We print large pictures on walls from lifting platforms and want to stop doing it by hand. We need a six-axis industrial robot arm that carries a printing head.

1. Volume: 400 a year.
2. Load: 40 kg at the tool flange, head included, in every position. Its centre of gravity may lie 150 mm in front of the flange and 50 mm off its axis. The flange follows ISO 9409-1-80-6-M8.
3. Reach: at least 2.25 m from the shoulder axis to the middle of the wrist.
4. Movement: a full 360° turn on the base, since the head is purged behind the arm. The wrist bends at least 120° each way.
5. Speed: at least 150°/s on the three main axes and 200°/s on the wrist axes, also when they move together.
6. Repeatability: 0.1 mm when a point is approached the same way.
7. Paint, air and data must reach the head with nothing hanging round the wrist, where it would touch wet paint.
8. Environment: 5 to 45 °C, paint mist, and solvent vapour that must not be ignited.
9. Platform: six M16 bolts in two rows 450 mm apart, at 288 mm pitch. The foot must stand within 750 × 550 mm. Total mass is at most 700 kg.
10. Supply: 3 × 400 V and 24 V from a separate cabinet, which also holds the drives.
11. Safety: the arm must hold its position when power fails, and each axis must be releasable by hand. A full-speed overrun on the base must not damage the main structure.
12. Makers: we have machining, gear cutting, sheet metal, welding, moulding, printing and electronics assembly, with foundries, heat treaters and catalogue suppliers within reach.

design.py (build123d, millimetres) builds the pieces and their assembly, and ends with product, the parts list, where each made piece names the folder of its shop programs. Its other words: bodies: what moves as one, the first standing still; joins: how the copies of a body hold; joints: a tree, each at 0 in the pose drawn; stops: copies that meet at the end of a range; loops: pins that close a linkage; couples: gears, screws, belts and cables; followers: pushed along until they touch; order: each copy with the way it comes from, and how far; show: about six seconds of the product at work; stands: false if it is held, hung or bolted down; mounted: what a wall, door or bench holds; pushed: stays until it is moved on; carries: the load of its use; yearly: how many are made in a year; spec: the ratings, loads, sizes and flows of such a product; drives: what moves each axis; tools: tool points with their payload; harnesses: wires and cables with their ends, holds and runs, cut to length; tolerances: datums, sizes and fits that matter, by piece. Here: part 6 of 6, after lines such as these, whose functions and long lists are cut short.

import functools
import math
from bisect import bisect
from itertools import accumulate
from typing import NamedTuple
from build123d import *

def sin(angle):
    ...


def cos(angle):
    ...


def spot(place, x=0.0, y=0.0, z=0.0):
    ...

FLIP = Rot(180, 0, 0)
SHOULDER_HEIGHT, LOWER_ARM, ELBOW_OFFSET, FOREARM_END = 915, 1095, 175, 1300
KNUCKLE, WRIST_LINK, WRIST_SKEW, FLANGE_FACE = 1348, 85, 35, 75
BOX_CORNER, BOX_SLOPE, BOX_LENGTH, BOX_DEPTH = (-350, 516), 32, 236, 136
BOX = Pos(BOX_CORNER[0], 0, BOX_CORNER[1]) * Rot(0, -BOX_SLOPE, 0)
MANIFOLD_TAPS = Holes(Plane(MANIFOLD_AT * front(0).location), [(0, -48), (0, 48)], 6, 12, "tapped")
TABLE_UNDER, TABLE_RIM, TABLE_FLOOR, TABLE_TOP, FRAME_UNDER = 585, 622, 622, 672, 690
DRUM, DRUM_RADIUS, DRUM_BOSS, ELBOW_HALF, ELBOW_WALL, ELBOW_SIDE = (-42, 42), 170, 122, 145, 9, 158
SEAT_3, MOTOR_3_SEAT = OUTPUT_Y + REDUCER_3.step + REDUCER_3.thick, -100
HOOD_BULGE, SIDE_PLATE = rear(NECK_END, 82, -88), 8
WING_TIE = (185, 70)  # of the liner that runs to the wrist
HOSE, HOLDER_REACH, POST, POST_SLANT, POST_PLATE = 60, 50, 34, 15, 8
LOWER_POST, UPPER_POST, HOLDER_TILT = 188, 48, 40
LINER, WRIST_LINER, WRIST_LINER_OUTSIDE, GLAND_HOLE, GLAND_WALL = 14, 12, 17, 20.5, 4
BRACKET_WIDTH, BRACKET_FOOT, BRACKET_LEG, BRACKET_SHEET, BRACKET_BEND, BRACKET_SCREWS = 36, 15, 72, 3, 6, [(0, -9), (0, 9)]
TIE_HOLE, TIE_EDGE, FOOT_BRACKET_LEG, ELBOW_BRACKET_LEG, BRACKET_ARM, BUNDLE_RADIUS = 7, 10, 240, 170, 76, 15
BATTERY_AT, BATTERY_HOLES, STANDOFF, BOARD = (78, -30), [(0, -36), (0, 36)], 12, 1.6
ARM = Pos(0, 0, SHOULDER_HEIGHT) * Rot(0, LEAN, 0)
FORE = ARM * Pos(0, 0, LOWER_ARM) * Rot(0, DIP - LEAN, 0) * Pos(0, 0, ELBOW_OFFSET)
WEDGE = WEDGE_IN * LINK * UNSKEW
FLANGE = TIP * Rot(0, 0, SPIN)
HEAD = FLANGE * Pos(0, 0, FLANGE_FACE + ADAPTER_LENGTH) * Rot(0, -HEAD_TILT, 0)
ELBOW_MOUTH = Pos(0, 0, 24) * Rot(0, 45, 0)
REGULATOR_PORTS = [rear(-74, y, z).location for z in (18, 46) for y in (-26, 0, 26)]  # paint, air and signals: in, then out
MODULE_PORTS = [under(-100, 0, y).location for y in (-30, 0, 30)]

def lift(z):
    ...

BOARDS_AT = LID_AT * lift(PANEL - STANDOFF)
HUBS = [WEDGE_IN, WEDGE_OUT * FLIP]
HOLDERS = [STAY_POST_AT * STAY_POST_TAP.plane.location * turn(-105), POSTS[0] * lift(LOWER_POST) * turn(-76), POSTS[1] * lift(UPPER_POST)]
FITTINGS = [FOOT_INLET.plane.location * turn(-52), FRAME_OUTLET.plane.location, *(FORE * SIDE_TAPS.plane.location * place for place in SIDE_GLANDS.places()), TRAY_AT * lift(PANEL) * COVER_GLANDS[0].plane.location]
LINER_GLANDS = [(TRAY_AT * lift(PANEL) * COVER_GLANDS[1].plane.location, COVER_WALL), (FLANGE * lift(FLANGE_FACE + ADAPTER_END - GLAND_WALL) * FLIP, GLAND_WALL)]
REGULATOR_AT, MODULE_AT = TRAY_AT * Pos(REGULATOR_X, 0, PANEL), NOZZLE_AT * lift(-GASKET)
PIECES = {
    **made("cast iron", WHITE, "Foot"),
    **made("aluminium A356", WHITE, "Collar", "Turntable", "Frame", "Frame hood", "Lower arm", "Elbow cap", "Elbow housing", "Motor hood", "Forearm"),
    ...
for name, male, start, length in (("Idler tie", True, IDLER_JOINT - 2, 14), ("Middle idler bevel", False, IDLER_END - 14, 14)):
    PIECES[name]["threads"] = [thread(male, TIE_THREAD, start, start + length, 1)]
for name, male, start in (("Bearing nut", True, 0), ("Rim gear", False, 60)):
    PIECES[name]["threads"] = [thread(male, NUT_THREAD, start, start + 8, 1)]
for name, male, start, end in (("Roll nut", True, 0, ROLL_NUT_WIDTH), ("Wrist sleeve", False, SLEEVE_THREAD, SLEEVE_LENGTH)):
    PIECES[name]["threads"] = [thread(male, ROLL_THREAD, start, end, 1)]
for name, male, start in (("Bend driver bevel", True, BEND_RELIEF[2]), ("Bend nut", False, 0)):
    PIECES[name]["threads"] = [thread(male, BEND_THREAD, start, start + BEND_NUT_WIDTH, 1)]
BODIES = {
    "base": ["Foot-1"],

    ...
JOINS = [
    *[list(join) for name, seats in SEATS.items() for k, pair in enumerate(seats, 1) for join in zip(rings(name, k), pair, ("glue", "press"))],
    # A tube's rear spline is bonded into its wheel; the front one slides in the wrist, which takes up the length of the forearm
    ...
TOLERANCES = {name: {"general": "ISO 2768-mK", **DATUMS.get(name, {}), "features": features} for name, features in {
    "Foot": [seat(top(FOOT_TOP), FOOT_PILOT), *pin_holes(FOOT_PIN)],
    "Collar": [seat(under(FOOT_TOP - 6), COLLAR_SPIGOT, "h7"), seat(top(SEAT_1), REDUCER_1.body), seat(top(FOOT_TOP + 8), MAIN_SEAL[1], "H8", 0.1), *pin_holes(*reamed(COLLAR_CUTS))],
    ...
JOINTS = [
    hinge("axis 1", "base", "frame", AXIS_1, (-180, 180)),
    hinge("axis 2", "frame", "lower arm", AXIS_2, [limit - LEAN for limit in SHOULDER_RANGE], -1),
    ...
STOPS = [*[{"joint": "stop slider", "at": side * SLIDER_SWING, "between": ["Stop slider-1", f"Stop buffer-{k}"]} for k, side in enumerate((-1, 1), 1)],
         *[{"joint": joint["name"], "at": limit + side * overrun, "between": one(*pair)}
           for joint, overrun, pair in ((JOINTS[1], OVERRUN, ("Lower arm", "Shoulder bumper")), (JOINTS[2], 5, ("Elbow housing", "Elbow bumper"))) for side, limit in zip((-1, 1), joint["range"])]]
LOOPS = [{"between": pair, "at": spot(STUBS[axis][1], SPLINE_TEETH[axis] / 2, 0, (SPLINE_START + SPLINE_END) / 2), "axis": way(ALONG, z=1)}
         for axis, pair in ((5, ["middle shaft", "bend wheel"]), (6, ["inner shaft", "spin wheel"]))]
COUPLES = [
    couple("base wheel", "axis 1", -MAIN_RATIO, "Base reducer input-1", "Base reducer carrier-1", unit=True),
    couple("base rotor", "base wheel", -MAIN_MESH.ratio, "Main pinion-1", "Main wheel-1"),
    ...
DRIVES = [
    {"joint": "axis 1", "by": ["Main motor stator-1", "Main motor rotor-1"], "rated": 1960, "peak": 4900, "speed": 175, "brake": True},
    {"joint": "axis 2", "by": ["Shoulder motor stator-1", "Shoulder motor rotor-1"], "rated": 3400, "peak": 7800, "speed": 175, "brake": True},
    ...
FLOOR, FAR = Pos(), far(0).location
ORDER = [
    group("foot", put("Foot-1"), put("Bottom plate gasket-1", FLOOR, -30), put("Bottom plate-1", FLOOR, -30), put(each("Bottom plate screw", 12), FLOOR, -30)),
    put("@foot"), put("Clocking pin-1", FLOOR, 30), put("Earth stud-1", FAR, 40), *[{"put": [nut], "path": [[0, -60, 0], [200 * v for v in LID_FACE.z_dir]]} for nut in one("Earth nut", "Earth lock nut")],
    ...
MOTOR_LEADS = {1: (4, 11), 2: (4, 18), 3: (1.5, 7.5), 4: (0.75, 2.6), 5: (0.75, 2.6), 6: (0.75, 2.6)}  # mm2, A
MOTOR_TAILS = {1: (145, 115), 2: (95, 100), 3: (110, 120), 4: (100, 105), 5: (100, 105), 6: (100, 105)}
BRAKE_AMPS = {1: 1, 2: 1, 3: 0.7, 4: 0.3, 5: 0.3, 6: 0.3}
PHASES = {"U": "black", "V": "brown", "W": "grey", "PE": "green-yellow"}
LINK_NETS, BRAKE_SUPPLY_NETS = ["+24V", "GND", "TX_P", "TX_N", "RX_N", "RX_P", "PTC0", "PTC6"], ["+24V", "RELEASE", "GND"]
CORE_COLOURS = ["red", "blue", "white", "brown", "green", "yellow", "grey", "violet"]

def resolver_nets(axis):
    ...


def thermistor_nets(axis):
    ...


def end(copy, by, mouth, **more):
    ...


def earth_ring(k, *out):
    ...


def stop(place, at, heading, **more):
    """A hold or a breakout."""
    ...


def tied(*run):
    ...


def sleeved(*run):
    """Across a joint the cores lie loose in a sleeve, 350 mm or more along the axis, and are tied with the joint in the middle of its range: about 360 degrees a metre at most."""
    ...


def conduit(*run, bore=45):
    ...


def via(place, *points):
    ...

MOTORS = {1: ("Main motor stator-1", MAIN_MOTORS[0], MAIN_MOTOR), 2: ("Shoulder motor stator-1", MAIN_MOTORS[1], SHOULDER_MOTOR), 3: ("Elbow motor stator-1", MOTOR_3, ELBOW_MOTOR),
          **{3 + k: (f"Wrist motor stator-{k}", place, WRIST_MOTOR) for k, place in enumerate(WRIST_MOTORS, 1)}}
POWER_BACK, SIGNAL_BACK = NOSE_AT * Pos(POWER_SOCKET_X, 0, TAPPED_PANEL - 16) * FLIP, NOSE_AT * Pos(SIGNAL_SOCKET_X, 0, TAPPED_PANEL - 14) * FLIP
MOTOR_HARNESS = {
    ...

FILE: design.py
    "holds": {
        "foot": stop(BOX, (FOOT_BRACKET_LEG - TIE_EDGE - BOX_LENGTH, -50, -BOX_DEPTH / 2), (1, 0, 0), tie="Foot harness bracket-1"),
        "frame": stop(FLOOR, (0, 0, FRAME_UNDER + BRACKET_LEG - TIE_EDGE), (0, 0, 1), tie="Axis harness bracket-1"),
        "arm": stop(ARM, (7, -280, 559), (0, 0, 1), tie="Harness bracket-1"),
        "fork3": stop(FORE, (-20, MOTOR_3_SEAT + ELBOW_BRACKET_LEG - TIE_EDGE, -ELBOW_OFFSET), (0, 1, 0), tie="Elbow harness bracket-1"),
        "fork1": stop(FLOOR, (-100, 165, 900), (-2, 0, 1)), "fork2": stop(FLOOR, (0, 190, 842), (1, 2, 0)),
        "wrist": stop(FORE, (-98, 45, -150), (-1, -4, 1)),
        "fork4": stop(FORE, (-180, -54, -76), (-1, 0, 0)), "fork5": stop(FORE, (-180, 96, -16), (-1, 0, 0)), "fork6": stop(FORE, (-180, -96, -16), (-1, 0, 0))},
    "runs": [
        tied("supply", 245, "foot"), tied("brakes", 170, "foot"), *[[f"input{axis}", 285 - 11 * axis, "foot"] for axis in MOTORS],
        sleeved("foot", 1120, *via(FLOOR, (-245, -40, 420), (-210, -35, 260), (-110, -25, 150), (-10, -15, 250), (-4, -6, 480), (0, 0, 690)), "frame"),
        tied("frame", 270, *via(FLOOR, (-15, 60, 845)), "fork1"), tied("frame", 246, *via(FLOOR, (-5, 45, 830)), "fork2"),
        sleeved("frame", 1635, *via(FLOOR, (-45, 0, 900), (-50, 30, 1040), (-40, 130, 1075), (-22, 195, 1000), (-4, 125, 918), (0, -65, 915), (0, -230, 915)), *via(ARM, (0, -300, 90), (0, -285, 300)), "arm"),
        sleeved("arm", 955, *via(ARM, (0, -295, 800), (0, -350, 1010), (0, -285, LOWER_ARM), (0, -100, LOWER_ARM)), "fork3"),
        ["arm", 135, "earth"], tied("fork3", 165, *via(FORE, (-56, 112, -165)), "wrist"), tied("wrist", 180, *via(FORE, (-122, -40, -120)), "fork4"),
        tied("wrist", 265, *via(FORE, (-122, 15, -115), (-128, 50, -70), (-138, 88, -40)), "fork5"), tied("wrist", 260, *via(FORE, (-112, -65, -105), (-135, -92, -40)), "fork6"),
        *[[f"fork{axis}", length, f"{plug}{axis}"] for axis, lengths in MOTOR_TAILS.items() for plug, length in zip(("power", "signal"), lengths)]],
    "wires": [
        *[[f"{phase}{axis}" if phase != "PE" else phase, f"supply.{phase}{axis}", f"power{axis}.{pin}", f"{size} mm2 {'PTFE ' * (axis == 2)}flex 600 V {colour}", *([amps] if phase != "PE" else [])]
          for axis, (size, amps) in MOTOR_LEADS.items() for pin, (phase, colour) in enumerate(PHASES.items(), 1)],
        ["PE", "supply.PE", "earth.1", "2.5 mm2 flex 600 V green-yellow"],
        *[[net, f"brakes.{axis + row}", f"signal{axis}.{pin}", f"0.5 mm2 flex 600 V {colour}", amps]
          for axis, amps in BRAKE_AMPS.items() for net, row, pin, colour in ((f"BRAKE{axis}", 0, 7, "red"), ("GND", 6, 8, "blue"))]],
    "cables": [{"kind": "8x0.14 screened robot torsion cable, twisted pairs", "d": 5.4, "from": f"input{axis}", "to": f"signal{axis}",
                "cores": [[net, str(pin), str(pin), colour, 0.05] for pin, (net, colour) in enumerate(zip(resolver_nets(axis), CORE_COLOURS), 1)] + [["GND", "7", "9", "screen"]]
                + [[net, str(pin), str(pin + 2), colour, 0.002] for pin, (net, colour) in enumerate(zip(thermistor_nets(axis), CORE_COLOURS[6:]), 8)]} for axis in MOTORS]}
BOX_HARNESSES = [
    {"name": "Brake supply", "after": "@connector plate",
     "ends": {"supply": end("Power socket-1", "ferrule", POWER_BACK * Pos(-40, 0), pitch=7), "board": {"board": "Brake release board-1", "ref": "J1"}},
     "runs": [["supply", 210, "board"]],
     "wires": [[net, f"supply.{pin}", f"board.{pin}", f"0.75 mm2 flex {colour}", 3.6] for pin, (net, colour) in enumerate(zip(BRAKE_SUPPLY_NETS, ("red", "orange", "blue")), 1)]},
    {"name": "Earth", "after": "@connector plate",
     "ends": {"supply": end("Power socket-1", "ferrule", POWER_BACK * Pos(32, 0)), "stud": earth_ring(1, -1)},
     "runs": [["supply", 260, "stud"]],
     "wires": [["PE", "supply.1", "stud.1", "4 mm2 flex green-yellow"]]},
    {"name": "Measuring link", "after": "@connector plate",
     "ends": {"socket": end("Signal socket-1", "solder", SIGNAL_BACK, pitch=2.5), "board": {"board": "Measuring board-1", "ref": "J7"}},
     "runs": [{"via": ["socket", 205, *via(FLOOR, (-434, -64, 345)), "board"], "cover": "twisted"}],
     "wires": [[net, f"socket.{pin}", f"board.{pin}", f"AWG24 {colour}", 0.3] for pin, (net, colour) in enumerate(zip(LINK_NETS, CORE_COLOURS), 1)]},
    {"name": "Battery", "after": "Board screw-1",
     "ends": {"pack": end("Backup battery-1", "lead", BOARDS_AT * Pos(*BATTERY_AT) * FLIP * Pos(-8, -20, 19), pitch=2), "board": {"board": "Measuring board-1", "ref": "J8"}},
     "runs": [["pack", 65, "board"]],
     "wires": [["VBAT", "pack.1", "board.1", "AWG24 red", 0.01], ["GND", "pack.2", "board.2", "AWG24 black", 0.01]]}]
# Through every motor room the lines run in an unbroken liner, from gland to gland; a leak comes out at the coupler, the process tray or the head
LINES, PLUG_LENGTHS = {"paint": "fitting", "air": "fitting", "data": "M12 8"}, (0, 0, 40)
GLANDS = ["Conduit elbow-1", "Conduit fitting-1", "Conduit elbow-2", "Conduit elbow-3", "Bulkhead gland-1", "Conduit fitting-2"]


def line_ends(side, copy, place, ports):
    return {f"{line} {side}": end(copy, by, place * port, fitted_in_place=True) for (line, by), port in zip(LINES.items(), ports)}


def line_tails(fork, length, side):
    return [[fork, length - plug, f"{line} {side}"] for line, plug in zip(LINES, PLUG_LENGTHS)]


def line_cables(start, side, air, air_d, data_d):
    return [{"kind": kind, "d": d, "from": start.format(line), "to": f"{line} {side}", **more}
            for line, kind, d, more in (("paint", "PTFE hose 6x4", 6, {}), ("air", air, air_d, {}), ("data", "M12 robot cable, screened", data_d, {"amps": 1}))]


PROCESS_HARNESS = {
    "name": "Paint and air", "after": "@connector plate",
    "ends": {"coupler": end("Multi coupler-1", "mould", MANIFOLD_TAPS.plane.location * lift(44)), **line_ends("in", "Paint regulator-1", REGULATOR_AT, REGULATOR_PORTS)},
    "holds": {**{f"holder{k}": stop(place, (0, 0, HOLDER_REACH), (0, 1, 0), by=f"Hose holder-{k}") for k, place in enumerate(HOLDERS[:2], 1)},
              "holder3": stop(HOLDERS[2], (0, 0, HOLDER_REACH), (0, cos(HOLDER_TILT), sin(HOLDER_TILT)), by="Angled hose holder-1"),
              **{f"gland{k}": stop(place * ELBOW_MOUTH if "elbow" in copy else place, (0, 0, 32), (0, 0, 1), by=copy) for k, (copy, place) in enumerate(zip(GLANDS, FITTINGS), 1) if "Conduit" in copy},
              "tray fork": stop(REGULATOR_AT, (-250, 0, 22), (1, 0, 0))},
    "runs": [
        conduit("coupler", 286, "holder1"), conduit("holder1", 1410, *via(FLOOR, (490, 90, 345), (555, 225, 490), (445, 365, 605), (240, 430, 625), (35, 420, 570), (-140, 340, 470)), "gland1"),
        conduit("gland1", 1550, *via(FLOOR, (-262, 70, 295), (-190, 40, 190), (-80, 30, 150), (5, 24, 250), (16, 20, 480), (24, 14, 700), (36, 65, 850), (12, 205, 908)), "gland2", bore=LINER),
        conduit("gland2", 1240, *via(FLOOR, (-10, 455, 955), (-45, 540, 1110), (-90, 460, 1270), (-120, 270, 1340), (-140, 55, 1340), (-142, -130, 1335)), "holder2"),
        conduit("holder2", 890, *via(FLOOR, (-85, -385, 1405), (45, -460, 1465), (195, -445, 1540), (320, -375, 1635), (380, -300, 1775)), "holder3"),
        conduit("holder3", 1530, *via(FLOOR, (300, -255, 2060), (260, -100, 2195), (315, 120, 2210), (430, 330, 2080), (575, 430, 1890), (645, 335, 1775)), "gland3"),
        conduit("gland3", 440, *via(FORE, (-44, 80, -205), (-56, 48, -165), (-32, 80, -122)), "gland4", bore=LINER),
        conduit("gland4", 595, *via(FORE, (100, 275, -110), (200, 280, -62), (295, 250, -10), (385, 205, 20)), "gland6"), tied("gland6", 200, "tray fork"), *line_tails("tray fork", 185, "in")],
    "cables": line_cables("coupler", "in", "PU hose 6x4", 6, 5)}
# The wrist's twist is taken between the gland in the side plate and the one in the head adapter; the tails beyond them lie still
WRIST_HARNESS = {
    "name": "Wrist paint and air", "after": "@connector plate",
    "ends": {**line_ends("out", "Paint regulator-1", REGULATOR_AT, REGULATOR_PORTS[3:]), **line_ends("head", "Print module-1", MODULE_AT, MODULE_PORTS)},
    "holds": {**{name: stop(place, (0, 0, 22), (0, 0, 1), by=f"Liner gland-{k}") for k, (name, (place, _)) in enumerate(zip(("cover gland", "head gland"), LINER_GLANDS), 1)},
              "wing": stop(FORE, (WING_TIE[0], ELBOW_SIDE + SIDE_PLATE + WRIST_LINER_OUTSIDE / 2, WING_TIE[1]), (1, 0, 0), tie="Elbow side plate-1"),
              "side gland": stop(FITTINGS[4], (0, 0, 19), (0, 0, 1), by=GLANDS[4]),
              "outlet fork": stop(REGULATOR_AT, (-250, -10, 50), (1, 0, 0)), "head fork": stop(HEAD, (52, 0, 62), (1, 0, 0))},
    "runs": [
        *line_tails("outlet fork", 185, "out"), tied("outlet fork", 172, "cover gland"), conduit("cover gland", 370, "wing", bore=WRIST_LINER),
        conduit("wing", 420, *via(FORE, (60, 215, 40), (-30, 272, -40), (-68, 250, -102)), "side gland", bore=WRIST_LINER),
        conduit("side gland", 2285, *via(FORE, (-78, 115, -110), (-125, 84, -98), (-200, 88, -72), (-265, 55, -32), (-235, 14, -8), (-160, 0, 0), (-80, 0, 0), (600, 0, 0), (KNUCKLE - 40, 0, 0)),
                spot(HUBS[0], z=30), spot(WEDGE, -11), spot(HUBS[1], z=30), spot(FLANGE, z=45), "head gland", bore=WRIST_LINER),
        tied("head gland", 91, "head fork"), *[["head fork", length, f"{line} head"] for line, length in zip(LINES, (152, 134, 86))]],
    "cables": line_cables("{} out", "head", "PU hose 4x2.5", 4, 4.7)}  # thin lines, so that the liner fills under half of the turning stubs
HARNESSES = [MOTOR_HARNESS, *BOX_HARNESSES, PROCESS_HARNESS, WRIST_HARNESS]

STROKES = [(0.5, -16, 3, -5, -6, -2, 11), (0.4, -16, -9, -8, 5, -22, 3), (0.8, 16, -9, -8, 17, -22, -25), (0.4, 16, -15, -19, 26, -41, -36), (0.8, -16, -15, -19, 15, -41, -5),
           (0.8, 0, -9, -62, 37, -78, -37), (1.6, -165, -15, 23, 42, -88, -42), (1.6, 0, 0, 0, 0, 0, 0)]
SHOW = [{"move": {f"axis {k}": angle for k, angle in enumerate(angles, 1)}, "seconds": seconds} for seconds, *angles in STROKES]

product = {
    "name": "Six-axis industrial robot arm with hollow wrist and printing head",
    "yearly": 400,
    "pieces": PIECES,
    "bodies": BODIES,
    "joins": JOINS,
    "tolerances": TOLERANCES,
    "joints": JOINTS,
    "stops": STOPS,
    "followers": [{"joint": "stop slider", "between": ["Stop slider-1", "Turntable-1"], "pushed": True}],
    "loops": LOOPS,
    "couples": COUPLES,
    "drives": DRIVES,
    "tools": [{"on": "Tool flange-1", "at": spot(FLANGE, z=FLANGE_FACE), "payload_kg": 40}],
    "harnesses": HARNESSES,
    "order": ORDER,
    "show": SHOW,
    "stands": False,
    "mounted": ["Foot-1"],
    "carries": [{"on": ["Tool flange-1"], "newtons": 400}],
    "spec": {"grams": 540000,
             "volts": 400, "celsius": [5, 45], "mates": [["Tool flange-1", "PCD 80"]]},
}
